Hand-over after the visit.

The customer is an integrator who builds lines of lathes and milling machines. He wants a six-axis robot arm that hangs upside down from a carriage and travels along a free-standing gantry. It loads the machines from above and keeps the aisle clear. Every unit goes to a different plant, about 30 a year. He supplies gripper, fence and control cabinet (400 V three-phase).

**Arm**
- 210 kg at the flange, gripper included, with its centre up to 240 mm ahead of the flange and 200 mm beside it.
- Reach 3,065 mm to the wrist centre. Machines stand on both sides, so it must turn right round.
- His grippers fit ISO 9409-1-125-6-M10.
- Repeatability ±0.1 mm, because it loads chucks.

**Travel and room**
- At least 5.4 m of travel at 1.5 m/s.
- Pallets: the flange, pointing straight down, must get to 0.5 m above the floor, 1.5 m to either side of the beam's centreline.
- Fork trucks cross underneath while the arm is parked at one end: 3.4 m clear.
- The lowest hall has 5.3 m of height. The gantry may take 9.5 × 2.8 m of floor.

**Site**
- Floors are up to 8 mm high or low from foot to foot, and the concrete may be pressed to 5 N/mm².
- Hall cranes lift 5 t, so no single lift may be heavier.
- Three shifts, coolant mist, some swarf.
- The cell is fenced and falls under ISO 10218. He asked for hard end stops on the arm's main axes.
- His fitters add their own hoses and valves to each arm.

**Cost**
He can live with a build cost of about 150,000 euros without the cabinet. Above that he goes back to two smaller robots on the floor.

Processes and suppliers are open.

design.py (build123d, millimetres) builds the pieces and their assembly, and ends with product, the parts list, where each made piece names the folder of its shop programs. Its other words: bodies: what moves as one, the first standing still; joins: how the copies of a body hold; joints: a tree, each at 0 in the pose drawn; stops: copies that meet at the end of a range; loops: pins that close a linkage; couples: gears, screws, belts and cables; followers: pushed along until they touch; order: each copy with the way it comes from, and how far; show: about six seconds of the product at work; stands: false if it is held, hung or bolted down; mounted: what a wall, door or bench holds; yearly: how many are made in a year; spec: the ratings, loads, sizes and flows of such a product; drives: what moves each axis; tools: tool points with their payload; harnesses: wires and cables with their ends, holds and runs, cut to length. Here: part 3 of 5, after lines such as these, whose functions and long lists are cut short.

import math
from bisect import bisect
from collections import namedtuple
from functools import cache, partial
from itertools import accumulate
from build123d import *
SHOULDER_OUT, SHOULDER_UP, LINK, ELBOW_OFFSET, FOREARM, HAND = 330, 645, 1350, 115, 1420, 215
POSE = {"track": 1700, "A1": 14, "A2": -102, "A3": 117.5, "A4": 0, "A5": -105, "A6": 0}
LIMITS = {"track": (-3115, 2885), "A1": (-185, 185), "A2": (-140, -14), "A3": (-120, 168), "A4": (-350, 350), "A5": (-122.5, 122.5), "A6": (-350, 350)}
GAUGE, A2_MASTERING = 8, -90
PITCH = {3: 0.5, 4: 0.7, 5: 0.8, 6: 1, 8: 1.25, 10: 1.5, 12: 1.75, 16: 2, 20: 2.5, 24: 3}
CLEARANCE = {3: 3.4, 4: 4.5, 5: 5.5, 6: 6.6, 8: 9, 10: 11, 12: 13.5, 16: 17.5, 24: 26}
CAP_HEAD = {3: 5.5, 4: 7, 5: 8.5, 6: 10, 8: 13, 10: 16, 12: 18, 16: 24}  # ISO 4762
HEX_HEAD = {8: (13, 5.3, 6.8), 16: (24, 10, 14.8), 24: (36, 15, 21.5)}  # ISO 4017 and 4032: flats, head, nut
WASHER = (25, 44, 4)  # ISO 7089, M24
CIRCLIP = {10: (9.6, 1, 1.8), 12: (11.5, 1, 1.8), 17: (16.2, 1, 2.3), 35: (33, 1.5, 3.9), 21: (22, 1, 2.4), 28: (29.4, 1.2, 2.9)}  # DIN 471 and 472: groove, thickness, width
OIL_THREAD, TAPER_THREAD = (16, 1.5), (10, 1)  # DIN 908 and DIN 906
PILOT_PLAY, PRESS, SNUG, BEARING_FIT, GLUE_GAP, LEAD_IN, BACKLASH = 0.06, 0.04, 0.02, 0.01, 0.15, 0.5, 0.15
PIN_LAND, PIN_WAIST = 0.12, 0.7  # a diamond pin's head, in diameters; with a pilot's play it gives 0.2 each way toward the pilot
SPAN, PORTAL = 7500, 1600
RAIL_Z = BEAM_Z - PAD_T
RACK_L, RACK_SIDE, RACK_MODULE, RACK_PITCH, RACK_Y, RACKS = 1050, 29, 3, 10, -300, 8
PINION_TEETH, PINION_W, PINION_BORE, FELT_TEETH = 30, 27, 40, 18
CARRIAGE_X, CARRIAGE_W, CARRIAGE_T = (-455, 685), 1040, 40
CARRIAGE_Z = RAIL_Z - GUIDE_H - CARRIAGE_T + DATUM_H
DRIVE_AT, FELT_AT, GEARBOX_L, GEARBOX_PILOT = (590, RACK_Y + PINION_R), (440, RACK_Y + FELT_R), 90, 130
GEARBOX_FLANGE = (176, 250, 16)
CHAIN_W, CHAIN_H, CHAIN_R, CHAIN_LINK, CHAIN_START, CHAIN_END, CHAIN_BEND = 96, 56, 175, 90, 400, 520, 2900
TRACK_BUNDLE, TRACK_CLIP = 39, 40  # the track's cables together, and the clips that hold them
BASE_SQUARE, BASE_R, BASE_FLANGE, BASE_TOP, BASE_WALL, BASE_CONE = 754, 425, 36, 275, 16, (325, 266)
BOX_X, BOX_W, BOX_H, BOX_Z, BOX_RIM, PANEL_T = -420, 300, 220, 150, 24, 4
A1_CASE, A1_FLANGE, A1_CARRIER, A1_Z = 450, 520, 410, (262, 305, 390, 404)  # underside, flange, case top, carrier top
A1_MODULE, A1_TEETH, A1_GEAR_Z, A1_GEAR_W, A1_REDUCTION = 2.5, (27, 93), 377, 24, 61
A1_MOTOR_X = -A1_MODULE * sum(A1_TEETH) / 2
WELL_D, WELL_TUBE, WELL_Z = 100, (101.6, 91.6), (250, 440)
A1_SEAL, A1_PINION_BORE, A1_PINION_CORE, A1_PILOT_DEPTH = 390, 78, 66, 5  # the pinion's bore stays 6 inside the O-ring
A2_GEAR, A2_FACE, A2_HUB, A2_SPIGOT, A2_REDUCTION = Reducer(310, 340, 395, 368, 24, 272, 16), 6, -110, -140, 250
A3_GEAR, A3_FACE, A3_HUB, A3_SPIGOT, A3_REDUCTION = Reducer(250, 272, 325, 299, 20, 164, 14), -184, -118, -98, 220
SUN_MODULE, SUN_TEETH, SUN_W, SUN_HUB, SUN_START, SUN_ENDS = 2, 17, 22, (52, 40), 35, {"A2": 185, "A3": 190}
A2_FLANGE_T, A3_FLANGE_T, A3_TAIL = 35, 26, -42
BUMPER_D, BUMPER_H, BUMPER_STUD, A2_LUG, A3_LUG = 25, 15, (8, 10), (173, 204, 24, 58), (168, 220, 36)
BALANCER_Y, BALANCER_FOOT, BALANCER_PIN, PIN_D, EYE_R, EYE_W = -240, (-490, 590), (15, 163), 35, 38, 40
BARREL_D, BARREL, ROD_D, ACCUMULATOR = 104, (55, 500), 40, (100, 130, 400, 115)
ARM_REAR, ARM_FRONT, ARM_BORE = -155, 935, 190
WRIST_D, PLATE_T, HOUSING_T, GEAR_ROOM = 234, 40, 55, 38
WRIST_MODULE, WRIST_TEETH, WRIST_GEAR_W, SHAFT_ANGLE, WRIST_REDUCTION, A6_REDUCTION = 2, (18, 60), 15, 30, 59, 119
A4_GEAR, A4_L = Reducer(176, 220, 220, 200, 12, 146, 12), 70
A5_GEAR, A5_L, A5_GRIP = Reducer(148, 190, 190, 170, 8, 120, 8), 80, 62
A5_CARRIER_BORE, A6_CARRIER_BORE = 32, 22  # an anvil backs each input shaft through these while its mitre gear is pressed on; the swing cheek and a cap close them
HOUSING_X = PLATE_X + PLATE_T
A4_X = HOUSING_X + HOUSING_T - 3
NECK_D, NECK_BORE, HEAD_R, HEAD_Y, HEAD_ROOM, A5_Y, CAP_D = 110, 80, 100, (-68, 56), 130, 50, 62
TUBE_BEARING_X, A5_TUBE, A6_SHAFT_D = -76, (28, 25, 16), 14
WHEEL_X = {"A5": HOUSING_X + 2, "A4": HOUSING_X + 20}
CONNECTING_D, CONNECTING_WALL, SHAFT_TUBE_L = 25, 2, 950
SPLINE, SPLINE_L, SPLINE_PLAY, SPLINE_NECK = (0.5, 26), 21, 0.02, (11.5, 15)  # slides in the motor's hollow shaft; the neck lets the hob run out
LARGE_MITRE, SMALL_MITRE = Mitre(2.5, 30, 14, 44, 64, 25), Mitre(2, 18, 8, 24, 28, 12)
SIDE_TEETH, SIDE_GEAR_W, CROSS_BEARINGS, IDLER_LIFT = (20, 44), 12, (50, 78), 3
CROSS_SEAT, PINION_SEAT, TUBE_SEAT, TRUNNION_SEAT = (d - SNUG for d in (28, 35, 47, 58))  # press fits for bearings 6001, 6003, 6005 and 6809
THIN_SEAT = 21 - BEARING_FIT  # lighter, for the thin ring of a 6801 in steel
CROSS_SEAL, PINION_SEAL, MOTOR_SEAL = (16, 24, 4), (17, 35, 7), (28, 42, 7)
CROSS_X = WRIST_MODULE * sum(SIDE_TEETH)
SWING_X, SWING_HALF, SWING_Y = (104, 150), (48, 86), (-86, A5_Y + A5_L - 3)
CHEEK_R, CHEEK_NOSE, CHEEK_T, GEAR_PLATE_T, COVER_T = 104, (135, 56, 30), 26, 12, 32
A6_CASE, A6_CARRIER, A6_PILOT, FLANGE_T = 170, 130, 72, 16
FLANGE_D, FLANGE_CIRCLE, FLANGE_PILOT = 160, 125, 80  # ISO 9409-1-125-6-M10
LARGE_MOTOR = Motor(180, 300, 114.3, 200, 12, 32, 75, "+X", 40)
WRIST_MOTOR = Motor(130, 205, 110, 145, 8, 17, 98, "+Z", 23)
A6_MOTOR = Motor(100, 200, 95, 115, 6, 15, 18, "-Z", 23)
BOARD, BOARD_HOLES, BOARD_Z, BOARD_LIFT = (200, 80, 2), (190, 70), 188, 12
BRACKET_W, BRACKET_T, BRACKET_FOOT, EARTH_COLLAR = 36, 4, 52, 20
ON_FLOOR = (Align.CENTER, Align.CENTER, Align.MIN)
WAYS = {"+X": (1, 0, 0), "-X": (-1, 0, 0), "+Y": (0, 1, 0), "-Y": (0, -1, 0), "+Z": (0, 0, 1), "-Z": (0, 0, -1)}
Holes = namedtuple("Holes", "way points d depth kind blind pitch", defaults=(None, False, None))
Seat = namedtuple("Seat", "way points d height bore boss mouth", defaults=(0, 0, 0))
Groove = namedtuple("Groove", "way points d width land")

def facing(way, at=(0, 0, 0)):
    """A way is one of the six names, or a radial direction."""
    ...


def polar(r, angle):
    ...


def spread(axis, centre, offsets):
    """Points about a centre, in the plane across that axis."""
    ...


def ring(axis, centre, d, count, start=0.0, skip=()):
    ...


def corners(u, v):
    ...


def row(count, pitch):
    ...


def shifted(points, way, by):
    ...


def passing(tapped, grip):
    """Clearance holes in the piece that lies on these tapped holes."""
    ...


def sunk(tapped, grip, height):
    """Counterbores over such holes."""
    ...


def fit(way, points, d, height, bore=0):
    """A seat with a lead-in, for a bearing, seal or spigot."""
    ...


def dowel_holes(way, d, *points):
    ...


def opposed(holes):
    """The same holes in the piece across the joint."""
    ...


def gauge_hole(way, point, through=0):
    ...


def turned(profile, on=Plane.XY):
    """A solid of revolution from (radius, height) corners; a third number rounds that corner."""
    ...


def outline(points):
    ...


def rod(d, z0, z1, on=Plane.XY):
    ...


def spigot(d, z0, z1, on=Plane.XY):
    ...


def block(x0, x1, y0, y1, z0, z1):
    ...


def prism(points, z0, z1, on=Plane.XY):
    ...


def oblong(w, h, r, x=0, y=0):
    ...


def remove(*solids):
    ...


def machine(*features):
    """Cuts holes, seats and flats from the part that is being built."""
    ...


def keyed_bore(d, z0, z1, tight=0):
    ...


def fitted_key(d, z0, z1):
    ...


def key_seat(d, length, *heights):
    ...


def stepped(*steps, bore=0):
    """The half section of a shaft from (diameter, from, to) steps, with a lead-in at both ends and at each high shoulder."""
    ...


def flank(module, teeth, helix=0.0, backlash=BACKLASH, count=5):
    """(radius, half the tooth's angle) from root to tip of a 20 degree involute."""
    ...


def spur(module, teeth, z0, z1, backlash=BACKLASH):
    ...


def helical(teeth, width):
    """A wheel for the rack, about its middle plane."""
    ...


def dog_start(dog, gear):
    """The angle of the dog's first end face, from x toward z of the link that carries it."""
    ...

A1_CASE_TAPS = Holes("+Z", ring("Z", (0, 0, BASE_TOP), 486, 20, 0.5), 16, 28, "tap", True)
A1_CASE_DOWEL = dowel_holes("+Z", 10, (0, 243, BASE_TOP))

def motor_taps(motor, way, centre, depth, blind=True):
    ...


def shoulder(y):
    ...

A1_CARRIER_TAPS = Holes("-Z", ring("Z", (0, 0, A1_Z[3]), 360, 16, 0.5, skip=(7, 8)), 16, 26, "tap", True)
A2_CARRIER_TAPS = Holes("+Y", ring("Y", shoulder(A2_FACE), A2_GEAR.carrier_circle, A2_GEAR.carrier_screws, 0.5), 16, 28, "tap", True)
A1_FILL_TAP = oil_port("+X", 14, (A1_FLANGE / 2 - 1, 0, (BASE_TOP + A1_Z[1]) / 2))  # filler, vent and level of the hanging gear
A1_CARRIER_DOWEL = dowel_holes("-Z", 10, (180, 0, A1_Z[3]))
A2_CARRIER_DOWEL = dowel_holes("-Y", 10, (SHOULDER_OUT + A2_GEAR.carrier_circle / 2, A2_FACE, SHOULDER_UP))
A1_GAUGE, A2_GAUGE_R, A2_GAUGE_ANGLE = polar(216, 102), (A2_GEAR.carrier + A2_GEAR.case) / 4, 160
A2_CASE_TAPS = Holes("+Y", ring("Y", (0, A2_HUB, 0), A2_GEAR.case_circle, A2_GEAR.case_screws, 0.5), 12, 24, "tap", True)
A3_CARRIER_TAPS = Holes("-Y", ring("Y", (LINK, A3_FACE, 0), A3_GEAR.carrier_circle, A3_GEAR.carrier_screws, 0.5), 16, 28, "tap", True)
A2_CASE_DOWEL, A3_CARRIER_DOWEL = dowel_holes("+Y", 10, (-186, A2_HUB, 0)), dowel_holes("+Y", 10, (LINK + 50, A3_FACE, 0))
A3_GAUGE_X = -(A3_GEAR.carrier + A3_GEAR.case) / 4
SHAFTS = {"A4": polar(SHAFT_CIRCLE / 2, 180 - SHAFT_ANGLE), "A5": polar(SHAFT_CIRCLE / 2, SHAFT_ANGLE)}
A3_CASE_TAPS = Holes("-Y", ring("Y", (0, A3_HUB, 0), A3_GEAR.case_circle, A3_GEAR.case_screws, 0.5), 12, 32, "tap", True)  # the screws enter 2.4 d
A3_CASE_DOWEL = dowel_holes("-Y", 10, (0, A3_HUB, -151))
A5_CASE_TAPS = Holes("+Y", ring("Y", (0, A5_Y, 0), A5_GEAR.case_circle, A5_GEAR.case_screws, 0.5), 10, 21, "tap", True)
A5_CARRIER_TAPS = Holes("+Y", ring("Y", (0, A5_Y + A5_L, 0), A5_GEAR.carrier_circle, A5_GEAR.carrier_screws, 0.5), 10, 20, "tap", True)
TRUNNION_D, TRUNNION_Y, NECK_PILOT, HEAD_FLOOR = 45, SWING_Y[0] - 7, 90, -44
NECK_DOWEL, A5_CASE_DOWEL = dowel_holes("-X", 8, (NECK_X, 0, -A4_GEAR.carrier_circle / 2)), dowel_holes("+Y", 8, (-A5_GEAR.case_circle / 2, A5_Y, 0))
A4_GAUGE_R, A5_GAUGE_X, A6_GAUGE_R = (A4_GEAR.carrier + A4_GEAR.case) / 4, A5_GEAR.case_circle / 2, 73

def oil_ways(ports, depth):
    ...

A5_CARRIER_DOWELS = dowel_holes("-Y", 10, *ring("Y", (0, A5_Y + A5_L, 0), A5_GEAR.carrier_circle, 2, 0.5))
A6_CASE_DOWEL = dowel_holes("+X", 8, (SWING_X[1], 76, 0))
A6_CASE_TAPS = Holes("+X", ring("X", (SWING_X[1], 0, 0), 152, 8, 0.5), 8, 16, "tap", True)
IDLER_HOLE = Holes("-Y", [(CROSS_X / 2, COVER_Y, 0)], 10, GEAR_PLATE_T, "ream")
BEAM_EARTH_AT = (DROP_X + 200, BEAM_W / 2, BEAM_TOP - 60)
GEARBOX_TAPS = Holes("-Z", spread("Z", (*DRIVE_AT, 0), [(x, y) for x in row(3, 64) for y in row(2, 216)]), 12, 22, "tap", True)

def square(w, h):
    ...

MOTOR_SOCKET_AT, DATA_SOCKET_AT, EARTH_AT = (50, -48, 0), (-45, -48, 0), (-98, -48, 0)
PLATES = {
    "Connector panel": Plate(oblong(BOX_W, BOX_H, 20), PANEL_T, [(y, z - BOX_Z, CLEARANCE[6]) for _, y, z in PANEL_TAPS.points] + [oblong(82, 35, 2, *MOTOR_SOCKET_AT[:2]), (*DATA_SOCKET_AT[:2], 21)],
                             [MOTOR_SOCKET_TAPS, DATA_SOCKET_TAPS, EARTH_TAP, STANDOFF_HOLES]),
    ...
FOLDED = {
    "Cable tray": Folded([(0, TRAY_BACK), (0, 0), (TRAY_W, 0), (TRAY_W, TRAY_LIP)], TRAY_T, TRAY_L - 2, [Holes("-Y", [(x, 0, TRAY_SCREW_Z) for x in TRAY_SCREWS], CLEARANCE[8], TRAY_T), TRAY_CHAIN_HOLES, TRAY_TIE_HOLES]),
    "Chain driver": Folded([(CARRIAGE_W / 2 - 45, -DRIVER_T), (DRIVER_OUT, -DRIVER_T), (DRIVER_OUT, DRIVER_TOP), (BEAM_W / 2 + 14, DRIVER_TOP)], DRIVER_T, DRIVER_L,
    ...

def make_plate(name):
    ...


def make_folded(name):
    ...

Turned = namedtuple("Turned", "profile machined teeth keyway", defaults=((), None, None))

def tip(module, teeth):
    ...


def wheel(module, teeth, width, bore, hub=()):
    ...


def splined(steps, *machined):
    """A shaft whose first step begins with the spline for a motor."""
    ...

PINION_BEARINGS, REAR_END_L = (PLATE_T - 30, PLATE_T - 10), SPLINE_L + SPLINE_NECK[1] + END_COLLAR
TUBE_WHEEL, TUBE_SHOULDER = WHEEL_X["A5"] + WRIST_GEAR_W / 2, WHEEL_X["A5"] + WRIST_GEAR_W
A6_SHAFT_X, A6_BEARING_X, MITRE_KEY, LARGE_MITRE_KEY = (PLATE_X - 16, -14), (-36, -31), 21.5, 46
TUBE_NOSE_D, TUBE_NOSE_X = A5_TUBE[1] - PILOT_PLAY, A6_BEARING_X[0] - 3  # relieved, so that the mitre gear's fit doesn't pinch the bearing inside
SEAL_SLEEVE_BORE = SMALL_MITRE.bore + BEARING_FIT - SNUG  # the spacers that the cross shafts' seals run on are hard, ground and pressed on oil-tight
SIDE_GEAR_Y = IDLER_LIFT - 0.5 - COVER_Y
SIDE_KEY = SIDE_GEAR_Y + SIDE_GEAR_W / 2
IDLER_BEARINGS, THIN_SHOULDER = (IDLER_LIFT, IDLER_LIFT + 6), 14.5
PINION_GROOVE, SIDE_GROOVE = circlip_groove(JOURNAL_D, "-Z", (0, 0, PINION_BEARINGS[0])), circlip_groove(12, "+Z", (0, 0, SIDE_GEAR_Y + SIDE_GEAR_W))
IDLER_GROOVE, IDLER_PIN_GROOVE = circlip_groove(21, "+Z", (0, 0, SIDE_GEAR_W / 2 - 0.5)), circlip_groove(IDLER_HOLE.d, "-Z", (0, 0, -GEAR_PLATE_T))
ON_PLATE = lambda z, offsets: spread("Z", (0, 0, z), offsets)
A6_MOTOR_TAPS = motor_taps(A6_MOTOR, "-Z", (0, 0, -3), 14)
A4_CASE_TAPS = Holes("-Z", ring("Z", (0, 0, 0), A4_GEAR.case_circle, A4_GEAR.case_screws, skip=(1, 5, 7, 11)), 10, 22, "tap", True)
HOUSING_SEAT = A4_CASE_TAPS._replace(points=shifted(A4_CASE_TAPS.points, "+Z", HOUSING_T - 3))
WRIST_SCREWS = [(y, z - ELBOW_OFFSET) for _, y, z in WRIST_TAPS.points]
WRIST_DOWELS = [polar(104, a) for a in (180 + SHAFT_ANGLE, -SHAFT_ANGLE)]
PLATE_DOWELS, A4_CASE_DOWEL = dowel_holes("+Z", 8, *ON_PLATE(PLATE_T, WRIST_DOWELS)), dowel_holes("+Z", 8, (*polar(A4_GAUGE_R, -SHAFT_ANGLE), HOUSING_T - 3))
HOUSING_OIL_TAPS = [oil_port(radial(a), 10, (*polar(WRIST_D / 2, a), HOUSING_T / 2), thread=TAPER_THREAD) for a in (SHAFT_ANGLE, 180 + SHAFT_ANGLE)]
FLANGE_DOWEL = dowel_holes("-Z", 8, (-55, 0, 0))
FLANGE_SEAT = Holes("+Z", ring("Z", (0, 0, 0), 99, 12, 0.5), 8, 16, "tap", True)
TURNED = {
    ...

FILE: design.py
    "A5 wheel": wheel(WRIST_MODULE, WRIST_TEETH[1], WRIST_GEAR_W, A5_TUBE[1], [(32, -2, 0)]),
    "A5 tube": Turned(stepped((A5_TUBE[1] + BEARING_FIT, HOUSING_X - 14, HOUSING_X), (A5_TUBE[1] + PRESS, HOUSING_X, TUBE_SHOULDER), (A5_TUBE[0], TUBE_SHOULDER, TUBE_BEARING_X), (A5_TUBE[1] + BEARING_FIT, TUBE_BEARING_X, TUBE_NOSE_X),
                              (TUBE_NOSE_D, TUBE_NOSE_X, A6_BEARING_X[1]), bore=A5_TUBE[2]),
                      [key_seat(A5_TUBE[1], 12, TUBE_WHEEL, -LARGE_MITRE_KEY), fit("+Z", [(0, 0, A6_BEARING_X[0])], THIN_SEAT, A6_BEARING_X[1] - A6_BEARING_X[0], A5_TUBE[2])]),
    "A6 shaft": splined([(A6_SHAFT_D, A6_SHAFT_X[0], A6_BEARING_X[0]), (12 + BEARING_FIT, A6_BEARING_X[0], A6_SHAFT_X[1])], key_seat(12, 10, -MITRE_KEY)),
    "Mitre shim": Turned(stepped((THIN_SHOULDER, A6_BEARING_X[1], -SMALL_MITRE.back), bore=12.2)),  # faced to set the backlash
    "Cross shaft": Turned(stepped((12 + BEARING_FIT, 14, CROSS_BEARINGS[0] + 8), (16, CROSS_BEARINGS[0] + 8, CROSS_BEARINGS[1]), (12 + BEARING_FIT, CROSS_BEARINGS[1], SIDE_GEAR_Y + SIDE_GEAR_W + 3)),
                          [key_seat(12, 10, MITRE_KEY, SIDE_KEY), SIDE_GROOVE]),
    "Mitre spacer": Turned(stepped((CROSS_SEAL[0], SMALL_MITRE.back, CROSS_BEARINGS[0]), bore=SEAL_SLEEVE_BORE)),
    "Gear spacer": Turned(stepped((CROSS_SEAL[0], CROSS_BEARINGS[1] + 8, SIDE_GEAR_Y), bore=SEAL_SLEEVE_BORE)),
    "Side gear": wheel(WRIST_MODULE, SIDE_TEETH[0], SIDE_GEAR_W, 12),
    "Idler gear": wheel(WRIST_MODULE, SIDE_TEETH[1], SIDE_GEAR_W, THIN_SEAT)._replace(machined=[IDLER_GROOVE]),
    "Idler pin": Turned(stepped((IDLER_HOLE.d + PRESS, -GEAR_PLATE_T - 3, 0), (12 + BEARING_FIT, 0, IDLER_BEARINGS[1] + 5), (THIN_SHOULDER, IDLER_BEARINGS[1] + 5, IDLER_BEARINGS[1] + 10)), [IDLER_PIN_GROOVE]),
    "Idler spacer": Turned(stepped((THIN_SHOULDER, 0, IDLER_LIFT), bore=12.2)),
    "Tool flange": Turned(stepped((FLANGE_D, 0, FLANGE_T), bore=FLANGE_PILOT),
                          [sunk(FLANGE_SEAT, 7, FLANGE_T - 7)._replace(d=14), passing(FLANGE_SEAT, FLANGE_T), Holes("+Z", ring("Z", (0, 0, FLANGE_T), FLANGE_CIRCLE, 6, 0.5), 10, FLANGE_T, "tap"),
                           Holes("+Z", [(FLANGE_CIRCLE / 2, 0, FLANGE_T)], 10, FLANGE_T, "ream"), FLANGE_DOWEL, gauge_hole("+Z", (-A6_GAUGE_R, 0, FLANGE_T), FLANGE_T)]),
    "Bearing plate": Turned(stepped((ARM_BORE - 0.2, -3, 0), (WRIST_D, 0, PLATE_T)),
                            [fit("+Z", [(0, 0, PLATE_T - 12)], TUBE_SEAT, 12), Seat("+Z", [(0, 0, MOTOR_SEAL[2])], 39, PLATE_T - 12 - MOTOR_SEAL[2]),
                             fit("+Z", ON_PLATE(PINION_BEARINGS[1], SHAFTS.values()), PINION_SEAT, 10), Seat("+Z", ON_PLATE(PINION_BEARINGS[1] - 11, SHAFTS.values()), 31, 11),
                             fit("-Z", [(0, 0, 1)], A6_MOTOR.pilot, 4), fit("-Z", [(0, 0, MOTOR_SEAL[2] + 2)], MOTOR_SEAL[1], MOTOR_SEAL[2] + 1),
                             fit("-Z", ON_PLATE(PINION_BEARINGS[0] + 10, SHAFTS.values()), PINION_SEAT, PINION_BEARINGS[0] + 13),
                             Holes("+Z", ON_PLATE(PLATE_T, WRIST_SCREWS), CLEARANCE[10], PLATE_T), PLATE_DOWELS, A6_MOTOR_TAPS]),
    "Gear housing": Turned(stepped((WRIST_D, 0, HOUSING_T)),
                           [Seat("-Z", [(0, 0, GEAR_ROOM)], 132, GEAR_ROOM), Seat("-Z", ON_PLATE(GEAR_ROOM, SHAFTS.values()), 46, GEAR_ROOM), sunk(HOUSING_SEAT, 22, HOUSING_T - 25), passing(HOUSING_SEAT, 22),
                            fit("+Z", [(0, 0, HOUSING_T - 3)], A4_GEAR.case, 3), Seat("+Z", ON_PLATE(HOUSING_T - 3, WRIST_SCREWS), CAP_HEAD[10] + 2, 3), Seat("+Z", [(0, 0, GEAR_ROOM - 1)], 52, HOUSING_T - GEAR_ROOM - 2),
                            Holes("-Z", ON_PLATE(0, WRIST_SCREWS), CLEARANCE[10], HOUSING_T), dowel_holes("-Z", 8, *ON_PLATE(0, WRIST_DOWELS)), A4_CASE_DOWEL, *oil_ways(HOUSING_OIL_TAPS, 53)]),
}


def make_turned(name):
    profile, machined, teeth, keyway = TURNED[name]
    ends = min(z for _, z in profile), max(z for _, z in profile)
    with BuildPart() as part:
        with BuildSketch(Plane.XZ):
            Polygon(*profile, align=None)
        revolve(axis=Axis.Z)
        if teeth:
            remove(rod(tip(*teeth[:2]) + 2, *teeth[2:4]) - spur(*teeth))
        if keyway:
            keyed_bore(keyway, *ends)
        machine(*machined)
    return part.part


def make_shaft_tube():
    with BuildPart() as part:
        Cylinder(CONNECTING_D / 2, SHAFT_TUBE_L, align=ON_FLOOR)
        Hole(CONNECTING_D / 2 - CONNECTING_WALL)
    return part.part


def make_resolver_board():
    with BuildPart() as part:
        with BuildSketch():
            Rectangle(*BOARD[:2])
            with Locations(*corners(*BOARD_HOLES)):
                Circle(1.6, mode=Mode.SUBTRACT)
        extrude(amount=BOARD[2])
    return part.part


# ================================================================ servomotors: flange face on z = 0, shaft toward +z
RUNNING = 0.06
SOCKET_PITCH, RESOLVER_SOCKET = 46, 17  # round connectors: M40 or M23 for power and brake, M17 for the resolver


def octagon(side, cut):
    h = side / 2
    return [(x, y, 3) for x, y in ((h, cut - h), (h, h - cut), (h - cut, h), (cut - h, h), (-h, h - cut), (-h, cut - h), (cut - h, -h), (h - cut, -h))]


def motor_section(motor, shrink=0):
    """Its corners are cut back to clear the mounting screws."""
    across = motor.circle / 2 - CAP_HEAD[motor.screw] / 2 - 1
    return octagon(motor.side - 4 - shrink, motor.side - 4 - across * math.sqrt(2))


def motor_stations(motor):
    """Where flange, stator, brake and resolver end."""
    return [-round(motor.length * share) for share in (0.06, 0.62, 0.8, 1)]


def socket_mouths(motor):
    z, x = 25 - motor.length, motor.side / 2
    return [{"+X": (x + 18, y, z), "+Z": (x + 18, y, z + 30), "-Z": (18, y, -motor.length - 20)}[motor.way] for y in row(2, SOCKET_PITCH)]


def o_ring_groove(bore, on):
    remove(turned([(bore / 2 - 0.4, 0), (bore / 2 + 3.6, 0), (bore / 2 + 3.6, -2.4), (bore / 2 - 0.4, -2.4)], on))


def make_stator(motor):
    flange, stator, _, _ = motor_stations(motor)
    with BuildPart() as part:
        add(prism(square(motor.side, motor.side), flange, 0) & rod(motor.circle + 2.6 * motor.screw, flange, 0))
        add([prism(motor_section(motor), stator, flange), spigot(motor.pilot, -1, 3)])
        remove(rod(0.55 * motor.side + 1, stator + 14, flange - 12), rod(motor.shaft + 13 + RUNNING, stator, 3))
        machine(passing(motor_taps(motor, "-Z", (0, 0, 0), 0), -flange))
        if motor == LARGE_MOTOR:
            o_ring_groove(125, Plane.XY)
    return part.part


def make_brake(motor):
    _, stator, brake, _ = motor_stations(motor)
    with BuildPart() as part:
        add(prism(motor_section(motor, 4), brake, stator))
        remove(rod(0.7 * motor.side + 2, stator - 16.3, stator - 7.7), rod(motor.shaft + 14, brake, stator))
    return part.part


def make_resolver(motor):
    _, _, brake, end = motor_stations(motor)
    with BuildPart() as part:
        add(prism(motor_section(motor, 10), end, brake))
        for mouth, d in zip(socket_mouths(motor), (motor.socket, RESOLVER_SOCKET)):
            add(rod(d, -30, 0, facing(motor.way, mouth)))
            if motor.way == "+Z":
                add(block(motor.side / 2 - 24, mouth[0] + 13, mouth[1] - 13, mouth[1] + 13, end + 8, end + 34))
        remove(rod(motor.shaft + 14, brake - 21, brake))
    return part.part


def make_rotor(motor):
    flange, stator, brake, _ = motor_stations(motor)
    with BuildPart() as part:
        add([rod(motor.shaft + 13, brake - 20, 4), rod(0.55 * motor.side, stator + 14.1, flange - 12.1), rod(0.7 * motor.side, stator - 16, stator - 8)])
        if motor == LARGE_MOTOR:
            add([rod(motor.shaft + 6, 0, SUN_START), rod(motor.shaft + SNUG, 0, motor.reach)])
            fitted_key(motor.shaft, motor.reach - 26, motor.reach - 2)
        else:
            (module, teeth), floor = SPLINE, motor.reach - 36
            add(turned(stepped((motor.shaft + 13, 0, motor.reach))))
            remove(spur(1.01 * module, teeth, floor, motor.reach, 0))
            machine(fit("+Z", [(0, 0, floor)], module * (teeth - 1.6), 36), fit("+Z", [(0, 0, motor.reach - 4)], tip(module, teeth) + 0.5, 4))
    return part.part

# ================================================================ reducers: case, carrier and input, with the main bearing as a rib of the carrier
def race(d, z0, z1, play=0.0):
    """The carrier's outside, or with play the case's bore."""
    middle = (z0 + z1) / 2
    r = (d - PILOT_PLAY + play) / 2
    low, high = ([(r, z0 - play)], [(r, z1 + play)]) if play else ([(r - LEAD_IN, z0), (r, z0 + LEAD_IN)], [(r, z1 - LEAD_IN), (r - LEAD_IN, z1)])
    return turned([(0, z0 - play), *low, (r, middle - 8 - play), (r + 2, middle - 8 - play), (r + 2, middle + 8 + play), (r, middle + 8 + play), *high, (0, z1 + play)])


ALONG_Y = facing("+Y")


def about_shoulder(holes):
    return holes._replace(points=[(x - SHOULDER_OUT, y, z - SHOULDER_UP) for x, y, z in holes.points])


def about_elbow(holes):
    return holes._replace(points=shifted(holes.points, "-X", LINK))


def make_a1_case():
    with BuildPart() as part:
        add([spigot(A1_CASE, A1_Z[0], A1_Z[2]), rod(A1_FLANGE, BASE_TOP, A1_Z[1])])
        remove(race(A1_CARRIER, A1_Z[0], A1_Z[3], RUNNING))
        machine(passing(A1_CASE_TAPS, A1_Z[1] - BASE_TOP), opposed(A1_CASE_DOWEL), gauge_hole("+Z", (*A1_GAUGE, A1_Z[2])))
        machine(Seat("+X", A1_FILL_TAP.points, 24, 2), A1_FILL_TAP, Holes("+X", A1_FILL_TAP.points, 12, (A1_FLANGE - A1_CARRIER) / 2))
    return part.part


def make_a1_carrier():
    with BuildPart() as part:
        add(race(A1_CARRIER, A1_Z[0], A1_Z[3]))
        remove(rod(130, A1_Z[0], A1_Z[3]), rod(246, A1_GEAR_Z - 0.1, A1_Z[3]), rod(80, A1_GEAR_Z - 4, A1_Z[3], Plane((A1_MOTOR_X, 0, 0))), race(130, 280, 370, RUNNING))
        machine(sunk(A1_CARRIER_TAPS, 88, 60), passing(A1_CARRIER_TAPS, 88), opposed(A1_CARRIER_DOWEL))
        level = A1_FILL_TAP.points[0][2]
        machine(Groove("+Z", [(0, 0, level - 7)], A1_CARRIER - 14, 14, A1_CARRIER))
        remove(rod(12, -A1_CARRIER / 2, A1_MOTOR_X, facing("+X", (0, 0, level))), rod(20, level - 8, A1_GEAR_Z, Plane((A1_MOTOR_X, 0, 0))))
        o_ring_groove(A1_SEAL, Plane.XY.offset(A1_Z[3]))
    return part.part


def make_centre_gear():
    with BuildPart() as part:
        add([race(130, 280, 370), rod(130 - PILOT_PLAY, 370, A1_GEAR_Z), spur(A1_MODULE, A1_TEETH[1], A1_GEAR_Z, A1_GEAR_Z + A1_GEAR_W)])
        remove(rod(WELL_D + 6, 0, A1_Z[3]))
    return part.part


def make_a2_case():
    with BuildPart() as part:
        add([spigot(A2_GEAR.case, A2_SPIGOT, -A2_FACE, ALONG_Y), rod(A2_GEAR.flange, A2_HUB, A2_HUB + A2_FLANGE_T, ALONG_Y), rod(A2_GEAR.carrier + 10, A2_SPIGOT - 5, A2_SPIGOT, ALONG_Y)])
        remove(ALONG_Y * race(A2_GEAR.carrier, A2_SPIGOT, A2_FACE, RUNNING))
        machine(Holes("-Y", ring("Y", (0, A2_SPIGOT - 5, 0), 200, 6), 80, 5))
        machine(passing(A2_CASE_TAPS, A2_FLANGE_T), opposed(A2_CASE_DOWEL), gauge_hole("+Y", spread("Y", (0, -A2_FACE, 0), [polar(A2_GAUGE_R, A2_GAUGE_ANGLE + A2_MASTERING)])[0]))
        o_ring_groove(A2_GEAR.case + 4, facing("-Y", (0, A2_HUB, 0)))
    return part.part


def make_a2_carrier():
    with BuildPart() as part:
        add(ALONG_Y * race(A2_GEAR.carrier, A2_SPIGOT, A2_FACE))
        remove(rod(60, -60, A2_FACE, ALONG_Y), rod(tip(SUN_MODULE, SUN_TEETH) + 0.4, A2_SPIGOT, 0, ALONG_Y))
        machine(about_shoulder(A2_CARRIER_TAPS), about_shoulder(opposed(A2_CARRIER_DOWEL)))
        o_ring_groove(230, ALONG_Y.offset(A2_FACE))
    return part.part


def make_a3_case():
    with BuildPart() as part:
        add([spigot(A3_GEAR.case, A3_FACE + 10, A3_SPIGOT, ALONG_Y), rod(A3_GEAR.flange, A3_HUB - A3_FLANGE_T, A3_HUB, ALONG_Y)])
        remove(ALONG_Y * race(A3_GEAR.carrier, A3_FACE, A3_SPIGOT, RUNNING))
        machine(passing(A3_CASE_TAPS, A3_FLANGE_T), opposed(A3_CASE_DOWEL), gauge_hole("-Y", (A3_GAUGE_X, A3_FACE + 10, 0)))
        o_ring_groove(A3_GEAR.case + 4, ALONG_Y.offset(A3_HUB))
    return part.part


def make_a3_carrier():
    with BuildPart() as part:
        add([ALONG_Y * race(A3_GEAR.carrier, A3_FACE, A3_SPIGOT), rod(230, A3_SPIGOT, A3_TAIL, ALONG_Y)])
        remove(rod(tip(SUN_MODULE, SUN_TEETH) + 0.4, A3_FACE + 14, 0, ALONG_Y), rod(60, -62, 0, ALONG_Y))
        machine(about_elbow(A3_CARRIER_TAPS), about_elbow(opposed(A3_CARRIER_DOWEL)))
    return part.part


def make_input_gear(end):
    hub_end = LARGE_MOTOR.reach + 6
    with BuildPart() as part:
        add([rod(SUN_HUB[0], SUN_START, hub_end), rod(28, hub_end, end), spur(SUN_MODULE, SUN_TEETH, end - SUN_W, end)])
        keyed_bore(LARGE_MOTOR.shaft, SUN_START, LARGE_MOTOR.reach + 1)
    return part.part


def make_a4_case():
    with BuildPart() as part:
        add(spigot(A4_GEAR.case, 0, A4_L - 5))
        remove(race(A4_GEAR.carrier, 2, A4_L, RUNNING), rod(A4_GEAR.carrier, 0, 3))
        machine(Seat("+Z", ON_PLATE(0, WRIST_SCREWS), CAP_HEAD[10] + 2, A4_L))  # flutes for the heads of the wrist's screws
        machine(A4_CASE_TAPS, dowel_holes("-Z", A4_CASE_DOWEL.d, (*A4_CASE_DOWEL.points[0][:2], 0)), gauge_hole("+Z", (0, A4_GAUGE_R, A4_L - 5)))
    return part.part


def make_a4_carrier():
    seat = Holes("-Z", ring("Z", (0, 0, A4_L), A4_GEAR.carrier_circle, A4_GEAR.carrier_screws, 0.5), 10, 0)
    with BuildPart() as part:
        add([race(A4_GEAR.carrier, 2, A4_L), spigot(NECK_PILOT, A4_L - 1, A4_L + 4)])
        remove(race(46, 0, 56, RUNNING), rod(34, 0, A4_L + 4))
        machine(sunk(seat, 45, A4_L - 45), passing(seat, 45), dowel_holes("+Z", NECK_DOWEL.d, (*NECK_DOWEL.points[0][1:], A4_L)))
    return part.part


def make_a4_input():
    start = WHEEL_X["A4"] - A4_X
    with BuildPart() as part:
        add([rod(40 + PRESS, start, 0), rod(46 - PILOT_PLAY, start + WRIST_GEAR_W, 0), race(46, 0, 56)])
        fitted_key(40, start + 1, start + WRIST_GEAR_W)
        remove(rod(30, start, A5_L))
    return part.part


def make_a5_case():
    with BuildPart() as part:
        add(spigot(A5_GEAR.case, A5_Y, A5_Y + A5_L - 5, ALONG_Y))
        remove(ALONG_Y * race(A5_GEAR.carrier, A5_Y + 2, A5_Y + A5_L, RUNNING), rod(A5_GEAR.carrier, A5_Y, A5_Y + 3, ALONG_Y))
        machine(sunk(A5_CASE_TAPS, A5_GRIP, A5_L - A5_GRIP), passing(A5_CASE_TAPS, A5_GRIP), opposed(A5_CASE_DOWEL), gauge_hole("+Y", (A5_GAUGE_X, A5_Y + A5_L - 5, 0)))
    return part.part


def make_a5_carrier():
    with BuildPart() as part:
        add(ALONG_Y * race(A5_GEAR.carrier, A5_Y + 2, A5_Y + A5_L))
        remove(rod(52, A5_Y, LARGE_MITRE.back + 2, ALONG_Y), ALONG_Y * race(40, LARGE_MITRE.back, 104, RUNNING), rod(A5_CARRIER_BORE, A5_Y, A5_Y + A5_L, ALONG_Y))
        machine(A5_CARRIER_TAPS, opposed(A5_CARRIER_DOWELS))
    return part.part


def make_stub_input(mitre, d, end):
    """An eccentric shaft whose stub carries a mitre gear; z runs from that gear's apex."""
    start = mitre_front(mitre) + 0.5
    with BuildPart() as part:
        add([rod(mitre.bore, start, mitre.back), race(d, mitre.back, end)])
        fitted_key(mitre.bore, start + 1, mitre.back - 2)
    return part.part


A6_FACE, A6_INPUT_END = HAND - FLANGE_T, 62
ALONG_X = facing("+X")
A6_CARRIER_TAPS = FLANGE_SEAT._replace(points=shifted(FLANGE_SEAT.points, "+Z", A6_FACE))


def make_a6_case():
    back = SWING_X[1]
    with BuildPart() as part:
        add([rod(A6_CASE, back, A6_FACE - 3, ALONG_X), spigot(A6_PILOT, back - 3, back + 1, ALONG_X)])
        remove(ALONG_X * race(A6_CARRIER, back + 7, A6_FACE, RUNNING), rod(46, back - 3, back + 8, ALONG_X))
        machine(sunk(A6_CASE_TAPS, 37, 10), passing(A6_CASE_TAPS, 37), opposed(A6_CASE_DOWEL), gauge_hole("+X", (A6_FACE - 3, -A6_GAUGE_R, 0)))
    return part.part


def make_a6_carrier():
    with BuildPart() as part:
        add([race(A6_CARRIER, SWING_X[1] + 7, A6_FACE), spigot(FLANGE_PILOT, A6_FACE - 1, A6_FACE + 5)])
        remove(Pos(0, 0, CROSS_X) * race(30, SMALL_MITRE.back, A6_INPUT_END, RUNNING), rod(A6_CARRIER_BORE, CROSS_X, HAND))
        machine(A6_CARRIER_TAPS, dowel_holes("+Z", FLANGE_DOWEL.d, *shifted(FLANGE_DOWEL.points, "+Z", A6_FACE)))
    return part.part


TRACK_MOTOR_TAPS = motor_taps(LARGE_MOTOR, "-Z", (0, 0, -GEARBOX_L), 20, False)
PINION_Z = RAIL_Z - CARRIAGE_Z - RACK_SIDE / 2
TRACK_SUN_END = 111.9
RETAINER_TAP = Holes("+Z", [(0, 0, PINION_Z + PINION_W / 2 - 0.5)], 12, 28, "tap", True)


def make_gearbox_case():
    with BuildPart() as part:
        add([prism(oblong(*GEARBOX_FLANGE[:2], 12), -GEARBOX_FLANGE[2], 0), rod(166, -GEARBOX_L, 0), spigot(GEARBOX_PILOT, -1, 60), prism(oblong(LARGE_MOTOR.side, LARGE_MOTOR.side, 22), -GEARBOX_L, 20 - GEARBOX_L)])
        remove(rod(LARGE_MOTOR.pilot, -GEARBOX_L, 5 - GEARBOX_L), rod(60, -GEARBOX_L, -7), rod(tip(SUN_MODULE, SUN_TEETH) + 0.4, -8, 24), race(56, 22, 62, RUNNING))
        machine(TRACK_MOTOR_TAPS, passing(GEARBOX_TAPS._replace(points=[(x - DRIVE_AT[0], y - DRIVE_AT[1], z) for x, y, z in GEARBOX_TAPS.points]), GEARBOX_FLANGE[2]))
    return part.part


def make_gearbox_output():
    low, high = PINION_Z - PINION_W / 2, PINION_Z + PINION_W / 2
    with BuildPart() as part:
        add([race(56, 22, 62), rod(52, 62, low), turned(stepped((PINION_BORE + PRESS, low - 1, RETAINER_TAP.points[0][2])))])
        fitted_key(PINION_BORE, low + 1, high - 2)
        machine(RETAINER_TAP)
    return part.part


def mitre_front(mitre):
    r = mitre.module * mitre.teeth / 2
    return (r + 1.25 * mitre.module / math.sqrt(2)) * (1 - mitre.face / r / math.sqrt(2))


def make_mitre_gear(mitre):
    """The apex is the origin, and the hub lies toward +z."""
    module, teeth, face, hub, back, bore = mitre
    r, lean = module * teeth / 2, math.sqrt(0.5)
    inner, cone, root = 1 - face * lean / r, r / lean, 1.25 * module * lean
    side = flank(module, teeth / lean, count=4)
    side = [(side[0][0] - 0.6, side[0][1]), *side[-4:]]
    across = [polar(q, -a + 0.1) for q, a in side] + [polar(q, a - 0.1) for q, a in side[::-1]]
    heel = [Vector(u * lean, v, 2 * r - u * lean) for u, v in across]
    tooth = Solid.make_loft([Wire.make_polygon([p * f for p in heel]) for f in (0.999, inner + 0.001)], True)
    rim = r + root + 2
    with BuildPart() as part:
        add(turned([(0, mitre_front(mitre)), ((r - root) * inner, mitre_front(mitre)), (r - root, r + root), (2 * r - rim, rim), (hub / 2, rim), (hub / 2, back - 1.5), (bore / 2 + 3.4, back - 1.5), (bore / 2 + 3.4, back), (0, back)]))
        with PolarLocations(0, teeth):
            add(tooth)
        keyed_bore(bore, 0, back, SNUG)
    return part.part


# ================================================================ balancer: eye about y at the origin, pushing along z
def eye(width):
    add(rod(2 * EYE_R, -width / 2, width / 2, ALONG_Y))
    remove(rod(PIN_D + 0.02, -width, width, ALONG_Y))


def make_balancer_cylinder():
    d, start, end, offset = ACCUMULATOR
    with BuildPart() as part:
        add([turned([(0, BARREL[0]), (BARREL_D / 2, BARREL[0], 10), (BARREL_D / 2, BARREL[1] - 70, 4), (38, BARREL[1] - 60), (38, BARREL[1], 5), (0, BARREL[1])]), block(-28, 28, -18, 18, 10, BARREL[0] + 1)])
        add(turned([(0, start), (d / 2, start, d / 2 - 6), (d / 2, end, d / 2 - 6), (0, end)], Plane((-offset, 0, 0))))
        add([block(-offset - 22, -30, -22, 22, 70, 114), rod(30, 100, start + 10, Plane((-offset, 0, 0))), rod(50, 20, 44, facing("-Y", (-offset, 0, 92)))])
        remove(rod(70 + RUNNING, 120, 400), rod(ROD_D + RUNNING, 390, BARREL[1]))
        eye(EYE_W + 3.8)
    return part.part


def make_balancer_rod():
    with BuildPart() as part:
        add([rod(ROD_D, -500, -45), rod(ROD_D - 6, -50, -20), rod(70, -530, -500)])
        eye(EYE_W)
    return part.part


# ================================================================ standard parts
def hexagon(flats, z0, z1):
    return prism([polar(flats / math.sqrt(3), 60 * k) for k in range(6)], z0, z1)


def shank(d, length):
    end = min(0.6, 0.12 * d)
    return turned([(0, -length), (d / 2 - end, -length), (d / 2, end - length), (d / 2, 0), (0, 0)])


def make_cap_screw(d, length):
    with BuildPart() as part:
        add([shank(d, length), turned([(0, 0), (CAP_HEAD[d] / 2, 0), (CAP_HEAD[d] / 2, 0.9 * d), (CAP_HEAD[d] / 2 - 0.1 * d, d), (0, d)])])
        remove(hexagon({3: 2.5, 4: 3, 6: 5, 8: 6, 10: 8, 12: 10, 16: 14}[d], 0.45 * d, d))
    return part.part


def make_hex_bolt(d, length):
    with BuildPart() as part:
        add([shank(d, length), hexagon(HEX_HEAD[d][0], 0, HEX_HEAD[d][1])])
    return part.part


def make_washer_bolt(length):
    with BuildPart() as part:
        add([shank(24, length), rod(WASHER[1], -WASHER[2], 0), hexagon(HEX_HEAD[24][0], 0, HEX_HEAD[24][1])])
    return part.part


def make_nut(d):
    with BuildPart() as part:
        add(hexagon(HEX_HEAD[d][0], 0, HEX_HEAD[d][2]))
        Hole(d / 2)
    return part.part


def make_ring(bore, d, width):
    with BuildPart() as part:
        Cylinder(d / 2, width, align=ON_FLOOR)
        if bore:
            Hole(bore / 2)
    return part.part


def make_bearing_ring(edge, split, width, play=0.0):
    # the row of balls is a rib of the inner ring, which runs in a groove of the outer
    r, low, high = split / 2 + play, 0.3 * width - play, 0.7 * width + play
    return make_revolved([(edge / 2, 0), (r, 0), (r, low), (r + width / 10, low), (r + width / 10, high), (r, high), (r, width), (edge / 2, width)])


def make_revolved(profile):
    with BuildPart() as part:
        add(turned(profile))
    return part.part


def make_dowel(d, length):
    return make_revolved([(0, 0), (0.4 * d, 0), (d / 2, 0.1 * d), (d / 2, length - 0.1 * d), (0.4 * d, length), (0, length)])


def make_diamond_pin(d, length, seat):
    """A dowel whose head is cut back to two lands: it holds along x and gives along y."""
    shank, r, land, waist = (d + SNUG) / 2, (d - PILOT_PLAY) / 2, PIN_LAND * d / 2, PIN_WAIST * d / 2
    with BuildPart() as part:
        add(turned([(0, 0), (0.4 * d, 0), (shank, 0.1 * d), (shank, seat), (r, seat), (r, length - 0.1 * d), (0.4 * d, length), (0, length)]))
        with BuildSketch(Plane.XY.offset(seat)):
            Circle(d)
            Polygon((d / 2, -land), (d / 2, land), (0, waist), (-d / 2, land), (-d / 2, -land), (0, -waist), align=None, mode=Mode.SUBTRACT)
        extrude(amount=length - seat, mode=Mode.SUBTRACT)
    return part.part


def make_circlip(d):
    groove, thickness, width = CIRCLIP[d]
    with BuildPart() as part:
        add(make_ring(*sorted((groove, groove + math.copysign(2 * width, d - groove))), thickness))
        remove(block(0, d, -0.08 * d, 0.08 * d, 0, thickness))
    return part.part


def make_oil_plug():
    with BuildPart() as part:
        add([shank(OIL_THREAD[0], 10.5), rod(20, 0, 1.5), rod(21, 1.5, 4.5)])  # thread, sealing ring and collar
        remove(hexagon(8, -3, 4.5))
    return part.part


def make_taper_plug():
    with BuildPart() as part:
        add(shank(TAPER_THREAD[0], 8))  # the thread tapers 1:16 and is drawn plain
        remove(hexagon(5, -4, 0))
    return part.part


def make_o_ring(bore):
    with BuildPart() as part:
        Torus(bore / 2 + 1.5, 1.5)
    return part.part


def make_key(width, length):
    with BuildPart() as part:
        with BuildSketch(Plane.YZ):
            SlotOverall(length, width, rotation=90)
        extrude(amount=width)
    return part.part


def clip_centre(d):
    return (d / 2 + 13, 0, d / 2 + 4)


def make_clip(d, tab=3, hole=CLEARANCE[6]):
    """A rubber-lined steel clip; its screw stands on the origin and the bundle runs along y."""
    on = facing("+Y", clip_centre(d))
    with BuildPart() as part:
        add([block(-8, clip_centre(d)[0], -10, 10, 0, tab), rod(d + 7.6, -10, 10, on)])
        remove(rod(d, -11, 11, on), rod(hole, 0, tab))
    return part.part


def make_motor_socket():
    with BuildPart() as part:
        add([prism(oblong(113, 43, 4), -4, 0), prism(oblong(93, 43, 4), -29, 0), prism(oblong(78, 33, 2), 0, 18)])
        machine(Holes("-Z", ON_PLATE(-4, corners(103, 32)), CLEARANCE[4], 4))
    return part.part


def make_data_socket():
    with BuildPart() as part:
        add([prism(oblong(32, 32, 3), -4, 0), rod(23, -24, 0), rod(20, 0, 14)])
        machine(Holes("-Z", ON_PLATE(-4, corners(24, 24)), CLEARANCE[3], 4))
    return part.part


def make_felt_axle():
    low, high = (PINION_Z - CARRIAGE_T + s * (PINION_W / 2 - 2) for s in (-1, 1))
    return make_revolved([(0, -15), (5, -15), (5, 0), (10, 0), (10, low - 0.1), (6, low - 0.1), (6, high + 0.1), (9, high + 0.1), (9, high + 2), (0, high + 2)])


def make_felt_pinion():
    with BuildPart() as part:
        add(helical(FELT_TEETH, PINION_W - 4))
        remove(rod(12.1, -PINION_W, PINION_W))
    return part.part


CHAIN_MOVING_END = POSE["track"] + CHAIN_END
CHAIN_FOOT_TAPS, CHAIN_HEAD_TAPS = (Holes(way, [(x + 30, v, z) for v in (-38, 38)], 6, 14, "tap", True) for way, x, z in (("-Z", CHAIN_START, -CHAIN_H / 2), ("+Z", CHAIN_MOVING_END, 2 * CHAIN_R + CHAIN_H / 2)))


def make_chain_run(moving):
    """Side bands with a cross bar at each link: the run that lies in the tray about z = 0, or the bend with the upper run."""
    def band(height, width):
        bend = Solid.revolve(Plane.YZ.offset(CHAIN_BEND) * outline(square(width, height)), 180, Axis((CHAIN_BEND, 0, CHAIN_R), (0, -1, 0)))
        return [bend] * moving + [block(start, CHAIN_BEND, -width / 2, width / 2, z - height / 2, z + height / 2)]

    (start, z), inside = (CHAIN_MOVING_END, 2 * CHAIN_R) if moving else (CHAIN_START, 0), CHAIN_W - 32
    links = [Pos(CHAIN_BEND - (k + 0.5) * CHAIN_LINK, 0, z) for k in range(int((CHAIN_BEND - start) / CHAIN_LINK))]
    links += [Pos(CHAIN_BEND, 0, CHAIN_R) * Rot(0, -15 - 30 * k, 0) * Pos(0, 0, -CHAIN_R) for k in range(6 * moving)]
    with BuildPart() as part:
        add(band(CHAIN_H, CHAIN_W))
        remove(*band(CHAIN_H - 10, inside))
        remove(*[place * block(-28, 28, -inside / 2, inside / 2, -CHAIN_H, CHAIN_H) for place in links])
        remove(block(CHAIN_BEND, CHAIN_BEND + CHAIN_R, -inside / 2, inside / 2, -CHAIN_H, CHAIN_H))
        add(block(start, start + 20, -inside / 2, inside / 2, z - CHAIN_H / 2, z + CHAIN_H / 2) - rod(TRACK_BUNDLE, start, start + 20, facing("+X", (0, 0, z))))  # split strain relief
        machine(CHAIN_HEAD_TAPS if moving else CHAIN_FOOT_TAPS)
    return part.part


# ================================================================ where each link stands
def at(way, point=(0, 0, 0), turn=0):
    return facing(way, point).location * Rot(0, 0, turn)


FLOOR = Location()
CARRIAGE = Pos(POSE["track"], 0, CARRIAGE_Z)
BASE = CARRIAGE * Rot(0, 180, 0)
COLUMN = BASE * Rot(0, 0, POSE["A1"])
LINK_ARM = COLUMN * Pos(shoulder(0)) * Rot(0, POSE["A2"], 0)
ARM = LINK_ARM * Pos(LINK, 0, 0) * Rot(0, POSE["A3"], 0)
ARM_END = ARM * Pos(FOREARM, 0, ELBOW_OFFSET)
WRIST = ARM_END * Rot(POSE["A4"], 0, 0)
SWING = WRIST * Rot(0, POSE["A5"], 0)
TOOL = SWING * Rot(POSE["A6"], 0, 0)
PANEL = BASE * at("+X", (BOX_X - PANEL_T, 0, BOX_Z))
EARTHS = {"gantry": at("+Y", BEAM_EARTH_AT), "carriage": PANEL * at("-Z", EARTH_AT)}
PORTALS = [Pos(x, 0, 0) for x in (-SPAN / 2, SPAN / 2)]
LEGS = [portal * Rot(0, 0, turn) * Pos(0, -PORTAL / 2, 0) for portal in PORTALS for turn in (0, 180)]

# ================================================================ parts list
PIECES, MAKERS, PLACES, BODIES, JOINS, JOINTS, COUPLES, HOLDS, MOTORS = {}, {}, {}, {"gantry": []}, [], [], [], {}, {}
STOPS, FOLLOWERS = [], []
WHITE, ORANGE, BLACK, DARK = "#e9e7e0 paint", "#f4561c paint", "#232426 paint", "blackened steel"
S355, IRON, A356, ALLOY, GEAR_STEEL, AL7075 = "structural steel S355", "ductile iron", "aluminium A356", "alloy steel 42CrMo4", "case-hardening steel 16MnCr5", "aluminium 7075-T6"
SCREW_LENGTHS = (6, 8, 10, 12, 16, 20, 25, 30, 35, 40, 45, 50, 55, 60, 65, 70, 80, 90, 100, 110, 120)


def made(name, material, finish, maker=None):
    maker = maker or partial(make_plate if name in PLATES else make_folded if name in FOLDED else make_turned, name)
    PIECES[name], MAKERS[name] = {"folder": name.lower().replace(" ", "_"), "material": material, "finish": finish}, maker
    return name


def bought(name, what, maker, *sizes, **facts):
    PIECES[name], MAKERS[name] = {"bought": what, **facts}, partial(maker, *sizes)
    return name


def put(name, body, *places):
    """Stands copies of a piece on a body, and gives their names."""
    known = PLACES.setdefault(name, [])
    names = [f"{name}-{len(known) + k + 1}" for k in range(len(places))]
    known += places
    BODIES.setdefault(body, []).extend(names)
    return names


def point(place, local=(0, 0, 0)):
    return [round(v, 4) for v in (place * Pos(local)).position]


def toward(place, way):
    return [round(v, 7) for v in (place * Pos(WAYS.get(way, way))).position - place.position]


def step(names, place=None, way="+Z", travel=150):
    return {"put": names, "from": toward(place, way), "travel": travel} if place else {"put": names}


def led(names, place, *moves):
    return {"put": names, "path": [toward(place, move) for move in moves]}


def group(name, steps, *way):
    return [{"group": name, "steps": steps}, step(["@" + name], *way)]


def join(how, names, *others):
    JOINS.extend([a, b, how] for a in names for b in sum(others, []))
    return names


def hinge(name, on, place, way="+Z", body=None):
    limits = {"range": [v - POSE[name] for v in LIMITS[name]]} if name in LIMITS else {}
    JOINTS.append({"name": name, "type": "hinge", "on": on, "moves": body or name, "at": point(place), "axis": toward(place, way), **limits})


def couple(follows, drive, ratio, follower, driver, **more):
    COUPLES.append({"follows": follows, "drive": drive, "ratio": ratio, "between": follower + driver, **more})


def screws(name, body, place, tapped, grip):
    """Cap screws through that grip, as long as the tapped holes take."""
    room = grip + tapped.depth - 1.5 * PITCH[tapped.d] * tapped.blind + 1.5 * (tapped.depth < 6)
    length = max(v for v in SCREW_LENGTHS if v <= room)
    bought(name, f"ISO4762 M{tapped.d}x{length}", make_cap_screw, tapped.d, length, finish=DARK)
    return step(put(name, body, *[place * at(tapped.way, p) for p in shifted(tapped.points, tapped.way, grip)]), place, tapped.way, length + 50)


def where(copy):
    name, _, number = copy.rpartition("-")
    return PLACES[name][int(number) - 1].position


def fanned(fitting, centre, out):
    """That step, one copy at a time: each comes in from the side, along its radius."""
    way, steps = Vector(fitting["from"]), []
    for copy in fitting["put"]:
        radius = where(copy) - centre.position
        steps.append(led([copy], FLOOR, tuple(way * fitting["travel"]), tuple((radius - way * radius.dot(way)).normalized() * out)))
    return steps


def halved(names, place, across, moves):
    """Two steps, for the copies on either side of a frame's middle; moves gives each side's way out."""
    sides = {copy: math.copysign(1, Vector(point(place.inverse(), tuple(where(copy)))).dot(Vector(WAYS[across]))) for copy in names}
    return [led([copy for copy in names if sides[copy] == side], place, *moves(side)) for side in (-1, 1)]


def bolts(name, body, length, places, d=24, finish=DARK):
    return put(bought(name, f"ISO4017 M{d}x{length}", make_hex_bolt, d, length, finish=finish), body, *places)


def stud(d, length, pitch=None):
    return [{"male": True, "d": d, "pitch": pitch or PITCH[d], "from": [0, 0, 0], "to": [0, 0, -length]}]


def washer_bolts(name, body, length, places):
    """These are fitted four metres up, so their washers are captive."""
    thread = stud(24, length)[0] | {"from": [0, 0, -WASHER[2]]}
    return put(bought(name, f"hex head screw M24x{length} 10.9 with captive washer", make_washer_bolt, length, material="bolt steel 23MnB4", finish=DARK, threads=[thread]), body, *places)


def oil_plugs(body, place, tapped):
    if tapped.d == OIL_THREAD[0]:
        plug = bought("Oil plug", "magnetic screw plug DIN 908 M16x1.5 with captive sealing ring", make_oil_plug, finish="zinc steel", grams=24, threads=stud(tapped.d, 10.5, tapped.pitch))
    else:
        plug = bought("Wrist oil plug", "taper screw plug DIN 906 M10x1, precoated", make_taper_plug, finish="zinc steel", grams=4, threads=stud(tapped.d, 8, tapped.pitch))
    return step(put(plug, body, *[place * at(tapped.way, p) for p in tapped.points]), place, tapped.way)


def earth_stud(body, place):
    name = bought("Earth stud", "earthing stud M8 with collar", make_revolved, [(0, -8), (4, -8), (4, 0), (8, 0), (8, EARTH_COLLAR), (4, EARTH_COLLAR), (4, 32), (0, 32)], finish="brass", grams=40,
                  threads=stud(8, 8) + [stud(8, -32)[0] | {"from": [0, 0, EARTH_COLLAR]}])
    return step(put(name, body, place), place)


def washers(body, places):
    return put(bought("Washer M24", "ISO7089 M24", make_ring, *WASHER, finish=DARK), body, *places)


def nuts(places):
    return put(bought("Nut M24", "ISO4032 M24", make_nut, 24, finish=DARK), "gantry", *places)


def dowels(d, length, body, *places):
    return put(bought(f"Dowel {d}x{length}", f"ISO2338 {d}x{length}", make_dowel, d, length), body, *places)


def dowelled(host, body, place, holes, length=None):
    """Dowels pressed to the floor of these holes; without a length, each stands out by its diameter."""
    pins = dowels(holes.d, length or holes.depth + holes.d, body, *[place * at(holes.way, p) for p in shifted(holes.points, holes.way, -holes.depth)])
    return step(join("press", pins, host), place, holes.way, 40)


def clocked(host, body, place, holes, pilot=(0, 0, 0), length=None):
    """Diamond pins pressed to the floor of these holes, with their lands across the line to the pilot or round dowel."""
    d, way, length = holes.d, Vector(WAYS[holes.way]), length or holes.depth + holes.d
    name = bought(f"Diamond pin {d}x{length}", f"hardened diamond locating pin {d}x{length}, shank p6", make_diamond_pin, d, length, holes.depth, material="bearing steel 100Cr6", finish="steel")
    seats = [place * Plane(origin=p, x_dir=way.cross(Vector(p) - Vector(pilot)), z_dir=way).location for p in shifted(holes.points, holes.way, -holes.depth)]
    return step(join("press", put(name, body, *seats), host), place, holes.way, 40)


def pin_pair(host, body, place, holes, length=None):
    """A round dowel in the first hole, and a diamond pin in the second."""
    first, second = (holes._replace(points=[p]) for p in holes.points)
    return [dowelled(host, body, place, first, length), clocked(host, body, place, second, holes.points[0], length)]


def circlip(host, body, place, groove, travel=40, kind="retaining ring"):
    d = groove.land
    name = bought(f"Circlip {d}", f"{kind} DIN {471 if groove.d < d else 472} {d}x{CIRCLIP[d][1]}", make_circlip, d, material="spring steel", finish=DARK, flexible=True)
    return step(join("snap", put(name, body, place * at(groove.way, groove.points[0])), host), place, groove.way, travel)


def shaft_seal(bore, d, width, host, body, place):
    name = bought(f"Shaft seal {bore}", f"radial shaft seal {bore}x{d}x{width} FKM", make_ring, bore - 0.6, d + 0.2, width, material="rubber FKM", finish="black rubber")
    return join("press", put(name, body, place), host)


def case_screws(axis, dog, gear, body, place, tapped, grip):
    """The screws round a reducer's case, and the stop dog that the longer ones hold."""
    seat, under = place * at("-Y", (0, tapped.points[0][1] + (grip + dog.thickness if tapped.way == "+Y" else -grip), 0), dog_start(dog, gear)), [tapped.points[k] for k in dog.screws]
    (d, length), name = BUMPER_STUD, made(f"{axis} stop dog", S355, "zinc steel")
    bumper = bought("Stop buffer", f"polyurethane bumper {BUMPER_D}x{BUMPER_H} with M{d} stud", make_revolved, [(0, -length), (d / 2, -length), (d / 2, 0), (BUMPER_D / 2, 0), (BUMPER_D / 2, BUMPER_H, 4), (0, BUMPER_H)],
                    material="TPU", finish="black rubber", grams=20, threads=stud(d, length))
    steps = [step(put(name, body, seat)), *[step(put(bumper, body, seat * at(end.way, end.points[0])), seat, end.way, 40) for end in PLATES[name].machined[:2]]]
    return [screws(f"{axis} case screw", body, place, tapped._replace(points=[p for p in tapped.points if p not in under]), grip),
            *group(f"{axis} stop", steps, place, tapped.way), screws(f"{axis} dog screw", body, place, tapped._replace(points=under), grip + dog.grip)]


def o_ring(bore, body, place):
    return put(bought(f"O ring {bore}", f"ORING {bore}x3", make_o_ring, bore, material="rubber NBR", finish="black rubber"), body, place * Pos(0, 0, -1.2))


def keys(shaft, body, place):
    seat = TURNED[shaft[0].rpartition("-")[0]].machined[0]
    name = bought(f"Key {seat.width}x{seat.length}", f"parallel key DIN 6885 A {seat.width}x{seat.width}x{seat.length}", make_key, seat.width, seat.length, material="steel C45", finish="steel")
    return [join("press", put(name, body, place * Pos(p)), shaft) for p in seat.points]


def bearing(size, place, shaft, shaft_body, housing, housing_body):
    bore, d, width = {6001: (12, 28, 8), 6003: (17, 35, 10), 6005: (25, 47, 12), 6801: (12, 21, 5), 6809: (45, 58, 7)}[size]
    sealed = {6001: "sealed ball bearing 6001-2RS, 12x28x8", 6809: "sealed thin-section ball bearing 6809-2RS, 45x58x7"}  # no oil reaches these; they are greased for life
    what, split = sealed.get(size, f"BEARING {size}"), round(bore + 0.32 * (d - bore), 1)
    inner = put(bought(f"Bearing {size} inner", what, make_bearing_ring, bore, split, width, finish="steel"), shaft_body, place)
    outer = put(bought(f"Bearing {size} outer", what, make_bearing_ring, d, split, width, 0.05, finish="steel"), housing_body, place)
    return join("press", inner, shaft) + join("press", outer, housing)

def clip(hold, d, body, place, tapped, turn=0, which=0):
    """A cable clip with its screw; it becomes a hold of the wiring."""
    seat = place * at(tapped.way, tapped.points[which], turn)
    name = put(bought(f"Cable clip {d}", f"rubber-lined cable clip DIN 3016, {d} mm", make_clip, d, finish=DARK, grams=30), body, seat)
    HOLDS[hold] = {"by": name[0], "at": point(seat, clip_centre(d)), "along": toward(seat, "+Y")}
    return [step(name, seat, "+Z", 40), screws("Clip screw", body, place, tapped._replace(points=[tapped.points[which]], depth=12, blind=True), 3)]


def motor(axis, size, body, place):
    """A servomotor with its rotor on a hinge of its own."""
    kind, what, grams = {LARGE_MOTOR: ("Large motor", "7.5 kW 35 Nm 23 A 4300 rpm, flange 180", (15500, 7500, 3000, 1000)), WRIST_MOTOR: ("Wrist motor", "2.7 kW 8.6 Nm 6 A 4500 rpm, flange 130", (5900, 2600, 1100, 400)),
                         A6_MOTOR: ("A6 motor", "1.8 kW 5.7 Nm 4 A 4500 rpm, flange 100", (3300, 1300, 700, 300))}[size]
    what = f"AC servomotor 400 V {what}, with 24 V spring brake and resolver"
    parts = {part: put(bought(f"{kind} {part}", what, maker, size, finish="steel" if part == "rotor" else BLACK, grams=g), f"{axis} rotor" if part == "rotor" else body, place[part == "rotor"])
             for (part, maker), g in zip({"stator": make_stator, "rotor": make_rotor, "brake": make_brake, "resolver": make_resolver}.items(), grams)}
    MOTORS[axis] = {**parts, "size": size, "place": place[0]}
    hinge(f"{axis} rotor", body, place[0] * Pos(0, 0, -8))
    return sum(parts.values(), [])


def motor_screws(size, body, place, tapped):
    return screws(f"Motor screw M{size.screw}", body, place, tapped._replace(depth=min(tapped.depth, 20), blind=True), -motor_stations(size)[0])


def large_motor(axis, body, place, mount, tapped, gear, ratio, case):
    """A motor with a reducer's input gear, which is shrunk on at the bench, against the shoulder of the keyed shaft."""
    names = motor(axis, LARGE_MOTOR, body, (place, place))
    join("press", gear, MOTORS[axis]["rotor"])
    couple(f"{axis} rotor", "track pinion" if axis == "track" else axis, ratio, gear, case, unit=True)
    return [*group(f"{axis} motor", [step(names), step(o_ring(125, body, place), place, "+Z", 100), step(gear, place, "+Z", 100)], place, "-Z", 320), motor_screws(LARGE_MOTOR, body, mount, tapped)]
